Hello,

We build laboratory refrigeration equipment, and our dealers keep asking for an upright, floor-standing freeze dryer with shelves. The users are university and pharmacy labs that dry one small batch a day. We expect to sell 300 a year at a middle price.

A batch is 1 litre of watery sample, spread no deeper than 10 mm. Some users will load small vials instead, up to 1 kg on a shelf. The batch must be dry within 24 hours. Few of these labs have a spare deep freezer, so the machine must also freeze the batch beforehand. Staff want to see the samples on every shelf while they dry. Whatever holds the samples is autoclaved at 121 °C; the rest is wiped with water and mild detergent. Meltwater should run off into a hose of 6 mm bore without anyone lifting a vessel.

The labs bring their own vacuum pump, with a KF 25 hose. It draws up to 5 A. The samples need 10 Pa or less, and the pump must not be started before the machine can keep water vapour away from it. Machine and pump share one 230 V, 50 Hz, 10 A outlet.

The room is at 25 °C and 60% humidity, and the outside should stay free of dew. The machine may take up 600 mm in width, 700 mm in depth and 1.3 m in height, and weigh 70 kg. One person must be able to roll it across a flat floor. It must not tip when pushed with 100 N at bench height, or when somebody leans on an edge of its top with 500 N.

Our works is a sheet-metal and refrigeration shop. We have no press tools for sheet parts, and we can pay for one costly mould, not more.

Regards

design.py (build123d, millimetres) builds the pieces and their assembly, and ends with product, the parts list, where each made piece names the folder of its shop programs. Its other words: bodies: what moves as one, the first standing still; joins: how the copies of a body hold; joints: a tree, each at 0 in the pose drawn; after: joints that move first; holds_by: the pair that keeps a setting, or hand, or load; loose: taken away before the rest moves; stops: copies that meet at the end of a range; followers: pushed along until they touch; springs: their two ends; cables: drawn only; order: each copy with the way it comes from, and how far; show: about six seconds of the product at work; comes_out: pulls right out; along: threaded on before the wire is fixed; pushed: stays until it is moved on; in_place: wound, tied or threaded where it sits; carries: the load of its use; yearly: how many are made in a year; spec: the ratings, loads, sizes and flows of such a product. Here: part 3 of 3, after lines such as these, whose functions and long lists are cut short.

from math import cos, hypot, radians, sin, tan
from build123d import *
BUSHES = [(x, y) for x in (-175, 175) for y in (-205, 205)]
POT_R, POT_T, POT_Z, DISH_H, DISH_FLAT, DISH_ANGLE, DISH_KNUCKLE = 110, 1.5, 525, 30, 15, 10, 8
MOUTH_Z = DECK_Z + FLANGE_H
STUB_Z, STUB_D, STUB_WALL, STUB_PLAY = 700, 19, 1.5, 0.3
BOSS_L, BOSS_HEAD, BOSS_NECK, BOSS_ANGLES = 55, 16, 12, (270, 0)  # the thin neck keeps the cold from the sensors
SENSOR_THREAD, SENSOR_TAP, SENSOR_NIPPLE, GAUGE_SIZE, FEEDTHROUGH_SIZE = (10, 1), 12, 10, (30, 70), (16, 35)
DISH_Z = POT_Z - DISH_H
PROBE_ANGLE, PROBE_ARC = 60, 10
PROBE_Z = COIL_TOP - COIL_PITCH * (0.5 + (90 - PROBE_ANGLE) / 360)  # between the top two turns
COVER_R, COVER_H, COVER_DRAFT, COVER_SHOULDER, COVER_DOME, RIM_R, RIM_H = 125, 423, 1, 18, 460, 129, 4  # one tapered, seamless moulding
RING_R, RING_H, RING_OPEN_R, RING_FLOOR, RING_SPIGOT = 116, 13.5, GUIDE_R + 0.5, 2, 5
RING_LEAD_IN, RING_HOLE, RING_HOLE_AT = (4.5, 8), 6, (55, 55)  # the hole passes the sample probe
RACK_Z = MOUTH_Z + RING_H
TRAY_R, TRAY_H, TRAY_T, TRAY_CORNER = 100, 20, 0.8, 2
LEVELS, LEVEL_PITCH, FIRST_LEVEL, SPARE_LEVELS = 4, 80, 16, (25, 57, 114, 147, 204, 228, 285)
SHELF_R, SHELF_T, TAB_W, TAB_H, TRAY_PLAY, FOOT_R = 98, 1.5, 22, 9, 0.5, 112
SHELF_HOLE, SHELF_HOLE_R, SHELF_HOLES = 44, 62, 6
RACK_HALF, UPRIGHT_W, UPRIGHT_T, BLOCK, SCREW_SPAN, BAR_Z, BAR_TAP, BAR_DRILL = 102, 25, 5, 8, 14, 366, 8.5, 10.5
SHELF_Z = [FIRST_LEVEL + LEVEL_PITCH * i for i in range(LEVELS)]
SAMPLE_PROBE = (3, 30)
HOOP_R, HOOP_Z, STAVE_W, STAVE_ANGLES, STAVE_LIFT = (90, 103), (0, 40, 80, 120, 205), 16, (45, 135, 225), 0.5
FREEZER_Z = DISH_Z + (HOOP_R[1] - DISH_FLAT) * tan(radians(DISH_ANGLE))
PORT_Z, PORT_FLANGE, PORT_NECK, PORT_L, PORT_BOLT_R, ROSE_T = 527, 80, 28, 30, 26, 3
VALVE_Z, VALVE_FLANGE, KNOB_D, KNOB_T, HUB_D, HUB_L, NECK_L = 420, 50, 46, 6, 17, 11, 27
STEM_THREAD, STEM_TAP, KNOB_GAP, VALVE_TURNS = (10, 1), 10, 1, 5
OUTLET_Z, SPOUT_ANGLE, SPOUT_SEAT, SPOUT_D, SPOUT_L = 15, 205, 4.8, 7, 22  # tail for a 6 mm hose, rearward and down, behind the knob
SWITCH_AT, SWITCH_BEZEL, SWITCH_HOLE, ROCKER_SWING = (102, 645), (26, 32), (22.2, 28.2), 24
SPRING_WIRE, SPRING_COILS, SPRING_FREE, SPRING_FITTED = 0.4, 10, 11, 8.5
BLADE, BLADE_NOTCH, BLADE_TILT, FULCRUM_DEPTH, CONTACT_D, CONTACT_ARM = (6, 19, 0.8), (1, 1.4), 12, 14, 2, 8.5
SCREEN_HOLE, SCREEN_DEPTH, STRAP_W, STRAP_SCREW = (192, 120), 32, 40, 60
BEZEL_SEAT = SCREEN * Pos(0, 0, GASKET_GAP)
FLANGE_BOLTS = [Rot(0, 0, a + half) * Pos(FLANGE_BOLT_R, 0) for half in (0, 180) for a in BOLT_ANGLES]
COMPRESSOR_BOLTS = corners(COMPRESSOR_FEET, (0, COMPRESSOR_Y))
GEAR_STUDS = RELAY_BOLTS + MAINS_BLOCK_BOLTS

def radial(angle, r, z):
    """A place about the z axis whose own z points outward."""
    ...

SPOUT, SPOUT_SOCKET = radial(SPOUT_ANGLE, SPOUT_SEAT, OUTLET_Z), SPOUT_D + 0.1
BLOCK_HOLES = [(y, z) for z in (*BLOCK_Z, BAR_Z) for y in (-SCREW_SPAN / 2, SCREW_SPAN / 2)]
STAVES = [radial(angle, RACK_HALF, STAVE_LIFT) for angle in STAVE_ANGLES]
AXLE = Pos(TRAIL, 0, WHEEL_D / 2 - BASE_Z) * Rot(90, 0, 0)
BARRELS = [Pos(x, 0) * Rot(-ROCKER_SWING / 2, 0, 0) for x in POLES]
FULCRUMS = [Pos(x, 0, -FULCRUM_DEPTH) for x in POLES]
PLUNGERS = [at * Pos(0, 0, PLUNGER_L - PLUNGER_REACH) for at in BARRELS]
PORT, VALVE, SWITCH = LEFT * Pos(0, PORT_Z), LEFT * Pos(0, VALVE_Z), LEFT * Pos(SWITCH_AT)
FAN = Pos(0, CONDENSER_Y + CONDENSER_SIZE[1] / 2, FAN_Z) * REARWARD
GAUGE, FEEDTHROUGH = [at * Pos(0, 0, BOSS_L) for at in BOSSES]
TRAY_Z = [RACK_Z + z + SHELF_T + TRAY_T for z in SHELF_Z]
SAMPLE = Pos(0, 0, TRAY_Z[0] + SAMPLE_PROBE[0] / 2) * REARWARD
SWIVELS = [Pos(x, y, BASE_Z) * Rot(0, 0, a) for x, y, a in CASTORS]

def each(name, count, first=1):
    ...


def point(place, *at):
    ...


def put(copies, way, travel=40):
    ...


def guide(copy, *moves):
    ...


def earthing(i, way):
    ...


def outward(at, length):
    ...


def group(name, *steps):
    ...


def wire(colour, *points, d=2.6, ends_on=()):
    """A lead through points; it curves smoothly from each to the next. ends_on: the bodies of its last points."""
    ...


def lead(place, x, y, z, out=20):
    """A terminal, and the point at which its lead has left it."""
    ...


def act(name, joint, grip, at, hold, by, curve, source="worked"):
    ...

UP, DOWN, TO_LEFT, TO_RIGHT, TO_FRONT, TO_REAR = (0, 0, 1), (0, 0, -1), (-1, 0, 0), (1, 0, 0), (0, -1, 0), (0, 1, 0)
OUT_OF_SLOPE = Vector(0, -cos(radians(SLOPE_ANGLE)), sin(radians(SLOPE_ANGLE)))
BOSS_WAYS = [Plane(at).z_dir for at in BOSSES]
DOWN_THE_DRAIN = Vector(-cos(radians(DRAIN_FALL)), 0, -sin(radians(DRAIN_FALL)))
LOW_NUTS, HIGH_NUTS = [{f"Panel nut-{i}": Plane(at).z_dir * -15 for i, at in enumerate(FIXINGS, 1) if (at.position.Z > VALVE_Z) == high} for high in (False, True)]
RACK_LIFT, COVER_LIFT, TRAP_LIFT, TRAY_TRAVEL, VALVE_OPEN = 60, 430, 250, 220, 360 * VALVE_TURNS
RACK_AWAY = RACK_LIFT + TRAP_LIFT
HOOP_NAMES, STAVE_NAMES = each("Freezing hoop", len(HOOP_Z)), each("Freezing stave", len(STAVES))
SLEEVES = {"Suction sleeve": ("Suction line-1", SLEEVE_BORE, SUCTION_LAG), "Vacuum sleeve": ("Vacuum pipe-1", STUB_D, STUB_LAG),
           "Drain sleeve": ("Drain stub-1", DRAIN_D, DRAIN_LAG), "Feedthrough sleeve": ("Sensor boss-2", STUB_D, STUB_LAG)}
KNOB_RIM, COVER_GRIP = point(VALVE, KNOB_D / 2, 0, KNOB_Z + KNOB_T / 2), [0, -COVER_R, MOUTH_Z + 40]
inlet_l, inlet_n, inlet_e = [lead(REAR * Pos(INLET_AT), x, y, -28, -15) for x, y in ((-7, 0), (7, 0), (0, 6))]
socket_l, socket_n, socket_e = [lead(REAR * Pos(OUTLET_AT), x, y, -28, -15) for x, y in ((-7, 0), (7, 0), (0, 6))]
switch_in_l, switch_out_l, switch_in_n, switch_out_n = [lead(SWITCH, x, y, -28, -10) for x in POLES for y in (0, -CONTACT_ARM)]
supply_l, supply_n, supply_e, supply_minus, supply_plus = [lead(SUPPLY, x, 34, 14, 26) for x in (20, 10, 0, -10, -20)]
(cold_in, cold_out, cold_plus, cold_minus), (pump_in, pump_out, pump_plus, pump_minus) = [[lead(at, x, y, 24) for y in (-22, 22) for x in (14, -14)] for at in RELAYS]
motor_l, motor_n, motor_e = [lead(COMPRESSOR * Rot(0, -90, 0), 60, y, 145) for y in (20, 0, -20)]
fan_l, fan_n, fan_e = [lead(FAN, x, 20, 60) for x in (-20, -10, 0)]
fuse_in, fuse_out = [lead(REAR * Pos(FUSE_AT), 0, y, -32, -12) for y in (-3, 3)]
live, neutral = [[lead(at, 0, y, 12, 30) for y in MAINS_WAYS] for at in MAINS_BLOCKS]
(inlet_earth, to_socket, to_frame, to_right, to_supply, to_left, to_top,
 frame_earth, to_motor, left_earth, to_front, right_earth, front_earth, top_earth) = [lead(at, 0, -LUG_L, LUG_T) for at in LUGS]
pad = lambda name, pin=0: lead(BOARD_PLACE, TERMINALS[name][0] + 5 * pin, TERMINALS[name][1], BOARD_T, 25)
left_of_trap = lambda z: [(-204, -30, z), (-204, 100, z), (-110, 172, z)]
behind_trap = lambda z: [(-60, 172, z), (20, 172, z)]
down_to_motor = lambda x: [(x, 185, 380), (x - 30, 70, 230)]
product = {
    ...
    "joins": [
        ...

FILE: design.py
        ["Evaporator-1", "Trap wall-1", "solder"], ["Capillary-1", "Suction line-1", "solder"],  # soft solder, for the heat path
        ["Valve spout-1", "Valve body-1", "solder"],  # silver alloy
        # The refrigerant joints are brazed with a torch and silver alloy
        *[[a, b, "solder"] for a, b in (("Compressor-1", "Discharge line-1"), ("Discharge line-1", "Condenser-1"), ("Condenser-1", "Drier-1"), ("Drier-1", "Capillary-1"),
                                        ("Capillary-1", "Capillary bush-1"), ("Capillary bush-1", "Evaporator-1"), ("Evaporator-1", "Suction line-1"), ("Suction line-1", "Compressor-1"))],
        ["Trap probe-1", "Trap wall-1", "glue"], *[[f"{name}-1", pipe, "glue"] for name, (pipe, *_) in SLEEVES.items()],
        *[["Foam jacket-1", part, "overmould"] for part in ("Trap wall-1", "Trap floor-1", "Drain stub-1", "Vacuum pipe-1", *each("Sensor boss", 2), "Evaporator-1", "Capillary-1", "Suction line-1")],
        ["Mouth packer-1", "Deck-1", "rests"], *[["Mouth sealant-1", edge, "glue"] for edge in ("Trap flange-1", "Worktop-1")],
        ["Drier clip-1", "Drier-1", "clamp"], ["Capillary clip-1", "Capillary-1", "clamp"], ["Valve seal-1", "Valve stem-1", "press"],
        *[[n, sheet, "press"] for sheet, nuts in (("Deck-1", [*HIGH_NUTS, *each("Deck nut", 6)]), ("Left panel-1", each("Port nut", 3)),
                                                  ("Base-1", [*LOW_NUTS, *each("Condenser nut", 4), *each("Compressor nut", 4)]),
                                                  ("Rear panel-1", [*each("Standoff", 4), *each("Panel stud", len(GEAR_STUDS))])) for n in nuts],
        *[[f"{line} clamp-{i}", f"{line} hose-1", "clamp"] for line in ("Vacuum", "Drain") for i in (1, 2)],
        # The hoses are 1 narrower than their tails, and are stretched over them
        *[[f"{line} hose-1", tail, "press"] for line, tails in (("Vacuum", ("Vacuum pipe-1", "Vacuum port-1")), ("Drain", ("Drain stub-1", "Valve body-1"))) for tail in tails],
        ["Switch-1", "Left panel-1", "snap"], ["Guide lip-1", "Support ring-1", "rests"], ["Sample probe-1", "Tray-1", "rests"],
        ["Cover seal-1", "Trap flange-1", "snap"],  # stretched over the land's edge, it springs in under it
    ],
    "joints": [  # cover, ring, racks and trays are guided by the hand alone, and carried away after these straight moves
        {"name": "cover", "type": "slide", "on": "cabinet", "moves": "cover", "at": [0, 0, MOUTH_Z], "axis": UP, "range": [0, COVER_LIFT + TRAP_LIFT], "loose": True},
        {"name": "rack", "type": "slide", "on": "cabinet", "moves": "rack", "at": [0, 0, RACK_Z], "axis": UP, "range": [0, RACK_AWAY], "loose": True, "after": {"cover": COVER_LIFT}},
        {"name": "ring", "type": "slide", "on": "cabinet", "moves": "ring", "at": [0, 0, MOUTH_Z], "axis": UP, "range": [0, TRAP_LIFT], "loose": True, "after": {"cover": COVER_LIFT, "rack": RACK_AWAY}},
        {"name": "freezing rack", "type": "slide", "on": "cabinet", "moves": "freezing rack", "at": [0, 0, FREEZER_Z], "axis": UP, "range": [0, TRAP_LIFT], "loose": True,
         "after": {"cover": COVER_LIFT, "rack": RACK_AWAY, "ring": TRAP_LIFT}},
        *[{"name": f"tray {i + 1}", "type": "slide", "on": "rack", "moves": f"tray {i + 1}", "at": [0, 0, RACK_Z + z + SHELF_T], "axis": TO_REAR, "range": [0, TRAY_TRAVEL],
           "loose": True, "after": {"cover": COVER_LIFT}} for i, z in enumerate(SHELF_Z)],
        {"name": "valve", "type": "screw", "on": "cabinet", "moves": "knob", "at": point(VALVE, 0, 0, NECK_L), "axis": TO_LEFT, "pitch": STEM_THREAD[1], "range": [0, 2 * VALVE_OPEN], "comes_out": True},  # greased; off its thread after 9 turns
        {"name": "switch", "type": "hinge", "on": "cabinet", "moves": "rocker", "at": point(SWITCH), "axis": TO_FRONT, "range": [0, ROCKER_SWING], "holds_by": ["Switch plunger-1", "Contact blade-1"]},
        *[{"name": f"plunger {i}", "type": "slide", "on": "rocker", "moves": f"plunger {i}", "at": point(SWITCH * at), "axis": list(Plane(SWITCH * at).z_dir), "range": [0, 1]} for i, at in enumerate(PLUNGERS, 1)],
        *[{"name": f"blade {i}", "type": "hinge", "on": "cabinet", "moves": f"blade {i}", "at": point(SWITCH * at), "axis": TO_REAR, "range": [0, 2 * BLADE_TILT]} for i, at in enumerate(FULCRUMS, 1)],
        {"name": "fan", "type": "hinge", "on": "cabinet", "moves": "fan", "at": point(FAN), "axis": TO_REAR},
        *[{"name": f"swivel {i}", "type": "hinge", "on": "cabinet", "moves": f"fork {i}", "at": point(at), "axis": UP} for i, at in enumerate(SWIVELS, 1)],
        *[{"name": f"wheel {i}", "type": "hinge", "on": f"fork {i}", "moves": f"wheel {i}", "at": point(at * AXLE), "axis": list(Plane(at * AXLE).z_dir)} for i, at in enumerate(SWIVELS, 1)],
    ],
    "stops": [{"joint": "valve", "at": 0, "between": ["Valve stem-1", "Valve body-1"]}, *[{"joint": "switch", "at": end, "between": ["Rocker-1", "Switch-1"]} for end in (0, ROCKER_SWING)]],
    "followers": [*[{"joint": f"blade {i}", "between": [f"Contact blade-{i}", "Rocker-1"], "pushed": True} for i in (1, 2)],
                  *[{"joint": f"plunger {i}", "between": [f"Switch plunger-{i}", f"Contact blade-{i}"], "toward": -1} for i in (1, 2)]],
    "springs": [{"copy": f"Switch spring-{i}", "from": [f"plunger {i}", point(SWITCH * at)], "to": ["rocker", point(SWITCH * at, 0, 0, SPRING_FITTED)]} for i, at in enumerate(PLUNGERS, 1)],
    "cables": [  # the leads are tied into looms
        wire("brown", *inlet_l, *behind_trap(620)[::-1], *left_of_trap(626)[::-1], *switch_in_l[::-1]),
        wire("blue", *inlet_n, *behind_trap(615)[::-1], *left_of_trap(621)[::-1], *switch_in_n[::-1]),
        wire("brown", *switch_out_l, *left_of_trap(611), *behind_trap(594), *live[3][::-1]),
        wire("blue", *switch_out_n, *left_of_trap(616), *behind_trap(600), *neutral[3][::-1]),
        wire("brown", *live[2], *supply_l[::-1]), wire("blue", *neutral[1], *supply_n[::-1]),
        wire("brown", *live[1], *behind_trap(445)[::-1], *cold_in[::-1]), wire("brown", *live[0], *behind_trap(435)[::-1], *pump_in[::-1]),
        wire("brown", *cold_out, *down_to_motor(-140), *motor_l[::-1]),
        wire("blue", *neutral[0], *behind_trap(420)[::-1], *down_to_motor(-146), *motor_n[::-1]),
        wire("brown", *motor_l, (-165, -185, 170), *fan_l[::-1]), wire("blue", *motor_n, (-159, -185, 164), *fan_n[::-1]),
        wire("brown", *pump_out, *behind_trap(500), *fuse_in[::-1]), wire("brown", *fuse_out, *socket_l[::-1]), wire("blue", *neutral[2], *socket_n[::-1]),
        wire("green", *inlet_e, *inlet_earth[::-1]), wire("green", *to_socket, *socket_e[::-1]), wire("green", *to_supply, *supply_e[::-1]),
        wire("green", *to_frame, (182, 205, 500), (175, 205, 130), *frame_earth[::-1]), wire("green", *to_left, *behind_trap(588)[::-1], *left_of_trap(606)[::-1], *left_earth[::-1]),
        wire("green", *to_right, (175, 160, 575), *right_earth[::-1]), wire("green", *to_top, (120, 185, 600), (90, 190, 700), *top_earth[::-1]),
        wire("green", *to_front, (-185, -170, 560), (-150, -300, 430), *front_earth[::-1]),
        wire("green", *to_motor, (-100, 150, 110), (-175, 60, 125), *motor_e[::-1]), wire("green", *motor_e, (-153, -185, 158), *fan_e[::-1]),
        wire("red", *supply_plus, *behind_trap(560)[::-1], *pad("supply", -0.5)[::-1], d=1.8), wire("black", *supply_minus, *behind_trap(555)[::-1], *pad("supply", 0.5)[::-1], d=1.8),
        *[wire(colour, *pad("relays", pin), *end[::-1], d=1.8) for colour, pin, end in (("red", 1.5, cold_plus), ("black", 0.5, cold_minus), ("red", -0.5, pump_plus), ("black", -1.5, pump_minus))],
        wire("grey", *pad("screen"), (-135, 180, 565), (-200, 120, 560), (-205, -100, 570), *lead(BEZEL_SEAT, 0, -42, -SCREEN_DEPTH - 8, -20)[::-1], d=5),  # 24 V and RS-485
        wire("grey", *pad("gauge"), *left_of_trap(675)[::-1], (-185, -150, 680), (-60, -245, 695), *lead(GAUGE, 0, 0, GAUGE_SIZE[1], 15)[::-1], d=4),  # three cores each
        wire("grey", *pad("sample"), *behind_trap(692), (130, 165, 690), (210, 60, 695), *lead(FEEDTHROUGH, 0, 0, FEEDTHROUGH_SIZE[1], 15)[::-1], d=4),
        wire("grey", *pad("trap"), *behind_trap(608), *lead(radial(PROBE_ANGLE, POT_R + POT_T, PROBE_Z), 0, 0, 4, 60)[::-1], d=3),
        # The sample probe is wired to the feedthrough and goes in through its boss; the spare lead hangs round the guide tube.
        wire("white", *lead(FEEDTHROUGH, 0, 0, -SENSOR_NIPPLE, -BOSS_L), (85, 0, STUB_Z), *[point(radial(-a, 75, STUB_Z - 40 * sin(radians(a * 0.6)))) for a in range(30, 301, 45)],
             (*RING_HOLE_AT, MOUTH_Z - 20), (*RING_HOLE_AT, MOUTH_Z + 6), (10, SHELF_HOLE_R, RACK_Z - 4), (0, SHELF_HOLE_R + 15, RACK_Z + 8), (0, TRAY_R + 5, RACK_Z + 10),
             (0, TRAY_R + 5, TRAY_Z[0] + TRAY_H + 3), (0, TRAY_R - 15, TRAY_Z[0] + TRAY_H + 3), *lead(SAMPLE, 0, 0, SAMPLE_PROBE[1], 10)[::-1], d=1.2, ends_on=["tray 1"] * 4),
    ],
    "order": [
        group("pot", "Trap wall-1", put("Trap floor-1", DOWN), put("Drain stub-1", DOWN), put("Trap flange-1", UP), put("Vacuum pipe-1", TO_LEFT),
              *[put(f"Sensor boss-{i}", way) for i, way in enumerate(BOSS_WAYS, 1)], put("Evaporator-1", DOWN, 230), put("Capillary bush-1", TO_REAR),
              put("Thermal break-1", TO_REAR, 190), put("Thermal break-2", TO_FRONT, 190),
              *[guide(f"Flange {part}-{i}", (0, 0, -18), outward(at, 80)) for part in ("washer", "screw") for i, at in enumerate(FLANGE_BOLTS, 1)],
              put("Trap probe-1", Plane(radial(PROBE_ANGLE, 0, 0)).z_dir, 80)),
        group("upper frame", "Deck-1", put(each("Deck nut", 6), UP), *[guide(n, way, (0, 0, -80)) for n, way in HIGH_NUTS.items()]),
        {"put": ["Base-1"]}, put([*each("Condenser nut", 4), *each("Compressor nut", 4)], DOWN), put("Earth stud-4", UP), *[guide(n, way, (0, 0, 80)) for n, way in LOW_NUTS.items()],
        put(each("Post", 4), UP), put("@upper frame", UP, 100),
        put([f"Castor {part}-{i}" for i in range(1, 5) for part in ("stem", "fork", "wheel")], DOWN), put(each("Castor washer", 4), UP), put(each("Castor nut", 4), UP),
        *earthing(4, UP),
        guide("@pot", (0, 0, -110), (0, 450, 0)), put(each("Deck washer", 6), DOWN, 300), put(each("Deck screw", 6), DOWN, 300),
        group("cooler", "Condenser-1", put("Drier-1", TO_REAR), put(["Fan-1", "Fan rotor-1"], TO_REAR), put(each("Fan washer", 4), TO_REAR, 80), put(each("Fan screw", 4), TO_REAR, 80)),
        guide("@cooler", (0, 0, 40), (0, -250, 0)), put(each("Condenser washer", 4), UP, 15), put(each("Condenser screw", 4), UP, 15),
        put(each("Grommet", 4), UP, 80), guide("Compressor-1", (0, 0, 60), (0, 500, 0)),
        *[guide(f"Compressor {part}-{i}", (0, 0, rise), (3 * x, 0, 0)) for part, rise in (("washer", 30), ("lock washer", 30), ("screw", 60)) for i, (x, _) in enumerate(COMPRESSOR_BOLTS, 1)],
        *[guide(spacer, (0, 0, 55), (200, 0, 0)) for spacer in each("Clip spacer", 2)], put(each("Spacer screw", 2), DOWN),
        group("exchanger", "Suction line-1", put("Capillary-1", TO_LEFT)), put("Discharge line-1", TO_REAR, 560), put("@exchanger", TO_REAR, 480),
        *[{"put": [clip], "in_place": "opened"} for clip in ("Drier clip-1", "Capillary clip-1")], put(each("Clip screw", 2), UP),
        put("Foam jacket-1", DOWN),  # foamed in place, in a shell strapped round the trap
        *[guide(sensor, way * (SENSOR_NIPPLE + 1), (0, 0, -60), way * 100) for sensor, way in zip(("Vacuum gauge-1", "Probe feedthrough-1"), BOSS_WAYS)],
        {"put": ["Suction sleeve-1"], "in_place": "wound"},  # slit lengthwise, wrapped round and glued shut; all the sleeves are glued to the jacket
        *[{"put": [f"{name}-1"], "along": pipe} for name, (pipe, *_) in list(SLEEVES.items())[1:]],
        group("vacuum line", "Vacuum hose-1", put("Vacuum clamp-1", UP), put("Vacuum clamp-2", TO_LEFT)), put("@vacuum line", DOWN, 30),
        group("drain line", "Drain hose-1", put("Drain clamp-1", -DOWN_THE_DRAIN), put("Drain clamp-2", TO_LEFT)), put("@drain line", DOWN_THE_DRAIN, 160),
        put("Lead grommet-1", UP), put("Mouth packer-1", UP),
        group("top", "Worktop-1", put(["Earth stud-8", *each("Weld bush", 4)], DOWN), *earthing(8, DOWN)), put("@top", UP, 60),
        *[guide(f"Worktop screw-{i}", (0, 0, -90), (0, y, 0)) for i, (_, y) in enumerate(BUSHES, 1)],
        {"put": ["Mouth sealant-1"], "in_place": "poured"},
        group("port", "Vacuum port-1", put("Port flange-1", TO_RIGHT)), group("valve", "Valve body-1", put("Valve spout-1", Plane(VALVE * SPOUT).z_dir)),
        group("rocker", "Rocker-1", *[put(each(part, 2), -Plane(SWITCH * BARRELS[0]).z_dir) for part in ("Switch spring", "Switch plunger")]),
        group("switch", "Switch-1", put(each("Contact blade", 2), TO_LEFT), put("@rocker", TO_LEFT)),  # it comes built, the rocker's pins snapped into the housing
        group("left side", "Left panel-1", put(["Earth stud-5", *each("Port nut", 3)], TO_RIGHT), *earthing(5, TO_RIGHT), put("@port", TO_LEFT), put(each("Port screw", 3), TO_LEFT),
              put("@valve", TO_LEFT, 50), put("Valve washer-1", TO_RIGHT), put("Valve nut-1", TO_RIGHT), put("@switch", TO_LEFT)),
        put("@left side", TO_LEFT, 60), put(each("Panel screw", 4), TO_LEFT),
        group("stem", "Valve stem-1", put("Gland seal-1", TO_RIGHT), put("Valve seal-1", TO_RIGHT)), put("@stem", TO_LEFT),
        group("nose", "Front-1", put("Left cheek-1", TO_REAR), put("Right cheek-1", TO_REAR), put("Earth stud-7", TO_REAR), *earthing(7, TO_REAR),
              put("Screen gasket-1", OUT_OF_SLOPE), put(["Touch screen-1", "Display-1"], OUT_OF_SLOPE, 60),
              put("Screen strap-1", -OUT_OF_SLOPE), put(each("Strap screw", 2), -OUT_OF_SLOPE)),
        put("@nose", TO_FRONT, 200), put(each("Panel screw", 2, 9), TO_LEFT), put(each("Panel screw", 2, 11), TO_RIGHT),
        group("back", "Rear panel-1", put([*each("Standoff", 4), *each("Panel stud", len(GEAR_STUDS))], TO_REAR), put(each("Earth stud", 3), TO_FRONT),
              *[step for i in (1, 2, 3) for step in earthing(i, TO_FRONT)],
              put(["Mains inlet-1", "Pump socket-1", "Fuse holder-1"], TO_REAR), put(each("Socket screw", 4), TO_REAR),
              put(["Power supply-1", *each("Relay", 2), *each("Terminal block", 2), "Control board-1", "Fuse nut-1", *each("Socket nut", 4)], TO_FRONT),
              put(each("Supply screw", 2), TO_REAR), put([*each("Stud nut", len(GEAR_STUDS)), *each("Board screw", 4)], TO_FRONT)),
        put("@back", TO_REAR, 60), put(each("Panel screw", 6, 13), TO_REAR),
        group("right side", "Right panel-1", put("Earth stud-6", TO_LEFT), *earthing(6, TO_LEFT)), put("@right side", TO_RIGHT), put(each("Panel screw", 4, 5), TO_RIGHT),
        group("freezer", STAVE_NAMES[1], put(HOOP_NAMES, -Plane(STAVES[1]).z_dir), *[put(STAVE_NAMES[i], Plane(STAVES[i]).z_dir) for i in (0, 2)]), put("@freezer", UP, TRAP_LIFT),
        put("Cover seal-1", UP), put("Support ring-1", UP), group("guide", "Guide tube-1", put("Guide lip-1", UP)), put("@guide", UP, TRAP_LIFT),
        *[group(f"level {i}", plate, put(each("Shelf block", 2, 2 * i + 1), DOWN)) for i, plate in enumerate(["Rack foot-1", *each("Shelf", LEVELS)])],
        group("rack", "Upright-1", *[put(f"@level {i}", TO_RIGHT) for i in range(LEVELS + 1)], put("Crossbar-1", TO_RIGHT), put(each("Rack screw", len(BLOCK_HOLES)), TO_LEFT),
              put("Upright-2", TO_RIGHT), put(each("Rack screw", len(BLOCK_HOLES), len(BLOCK_HOLES) + 1), TO_RIGHT)),
        put("@rack", UP), put(each("Tray", LEVELS), TO_REAR, TRAY_TRAVEL), guide("Sample probe-1", (0, 0, 30), (0, TRAY_TRAVEL, 0)), put("Cover-1", UP, COVER_LIFT),
    ],
    "show": [
        {"move": {"fan": 1080}, "seconds": 0.6, "steady": True}, {"move": {"valve": VALVE_OPEN}, "seconds": 1}, {"move": {"cover": COVER_LIFT}, "seconds": 1.1},
        {"move": {"tray 4": 90, "tray 2": 60}, "seconds": 0.8}, {"move": {"tray 4": 0, "tray 2": 0}, "seconds": 0.8},
        {"move": {"cover": 0}, "seconds": 1.1}, {"move": {"valve": 0}, "seconds": 1},
    ],
    "carries": [{"on": each("Tray", LEVELS), "newtons": 12}],
    "spec": {
        "volts": 230, "watts": 750, "size": [None, None, MOUTH_Z + COVER_H], "grams": 62000,  # the watts are without the pump
        "mates": [["Vacuum port-1", "KF 25"]],
        "loads": [{"in": "Cover-1", "bar": -1}, {"in": "Trap wall-1", "bar": -1}, {"in": "Discharge line-1", "bar": 28}, {"on": "Trap floor-1", "newtons": 40, "way": DOWN}],
        "wetted": [*each("Tray", LEVELS), "Trap flange-1", "Trap wall-1", "Trap floor-1", "Drain stub-1", "Drain hose-1", "Valve body-1", "Valve stem-1", "Valve seal-1",
                   "Gland seal-1", "Valve spout-1", "Guide tube-1", "Sample probe-1", *HOOP_NAMES, *STAVE_NAMES],
        "meets": ["water"], "range_c": [-55, 60],  # only pot and trays get so cold
        "flows": [
            {"of": "air", "bar": -1, "in": [0, 0, RACK_Z + BAR_Z - 40], "out": point(PORT, 0, 0, PORT_L - 5), "bore": 15},
            {"of": "water", "bar": 0, "in": [0, 0, DISH_Z - 3], "out": point(VALVE * SPOUT, 0, 0, SPOUT_L - 2), "open": {"valve": VALVE_OPEN}, "shut": {"valve": 0}, "bore": 4},
        ],

        "acts": [
            {"act": "clamp the pump's hose on", "mate": "KF 25", "grip": "Vacuum port-1", "at": point(PORT, 0, 0, PORT_L), "hold": "Left panel-1",
             "by": ["centring ring and wing-nut clamp of the hose"], "curve": [[0, 2], [2.5, 10]], "source": "guessed"},
            act("shut the drain valve", "valve", "Valve stem-1", KNOB_RIM, "Valve body-1", [["Valve seal-1", "Valve body-1"], ["Valve stem-1", "Valve body-1"]],
                [[VALVE_OPEN, 20], [100, 20], [10, 120], [0, 600]], "usual values"),
            act("press the mains switch", "switch", "Rocker-1", point(SWITCH, 0, -9, 8), "Switch-1", [*each("Switch spring", 2), *[[f"Switch plunger-{i}", f"Contact blade-{i}"] for i in (1, 2)]],
                [[0, 0], [0.5, 5], [9, 4], [12, 0], [14, -2], [23.5, -2], [ROCKER_SWING, 3]]),
            act("lift the freezing rack out of the trap", "freezing rack", HOOP_NAMES[-1], point(radial(STAVE_ANGLES[2], HOOP_R[0] + 3, FREEZER_Z + HOOP_Z[-1])), "Worktop-1", ["weight"], [[0, 0], [1, 5], [TRAP_LIFT, 5]]),
            act("lay the ring and guide tube in", "ring", "Support ring-1", [0, -RING_R, RACK_Z - 4], "Worktop-1", ["weight"], [[TRAP_LIFT, -9], [1, -9], [0, 0]]),
            act("slide a tray in", "tray 4", "Tray-4", [0, TRAY_R, RACK_Z + SHELF_Z[-1] + TRAY_H / 2], "Crossbar-1", [["Tray-4", "Shelf-4"]], [[TRAY_TRAVEL, 1], [0, 1]]),
            act("lift the rack", "rack", "Crossbar-1", [0, 0, RACK_Z + BAR_Z], "Worktop-1", ["weight"], [[0, 0], [1, 33], [RACK_LIFT, 33]]),
            act("lower the cover", "cover", "Cover-1", COVER_GRIP, "Worktop-1", ["weight"], [[COVER_LIFT, -28], [1, -28], [0, 0]]),
            act("open the valve to let air in and drain", "valve", "Valve stem-1", KNOB_RIM, "Valve body-1", [["Valve seal-1", "Valve body-1"], ["Valve stem-1", "Valve body-1"]],
                [[0, 400], [10, 100], [100, 20], [VALVE_OPEN, 20]], "usual values"),
            act("lift the cover", "cover", "Cover-1", COVER_GRIP, "Worktop-1", ["weight", "the seal clings"], [[0, 0], [1, 40], [3, 28], [COVER_LIFT, 28]], "weight worked, cling guessed"),
        ],
    },
}
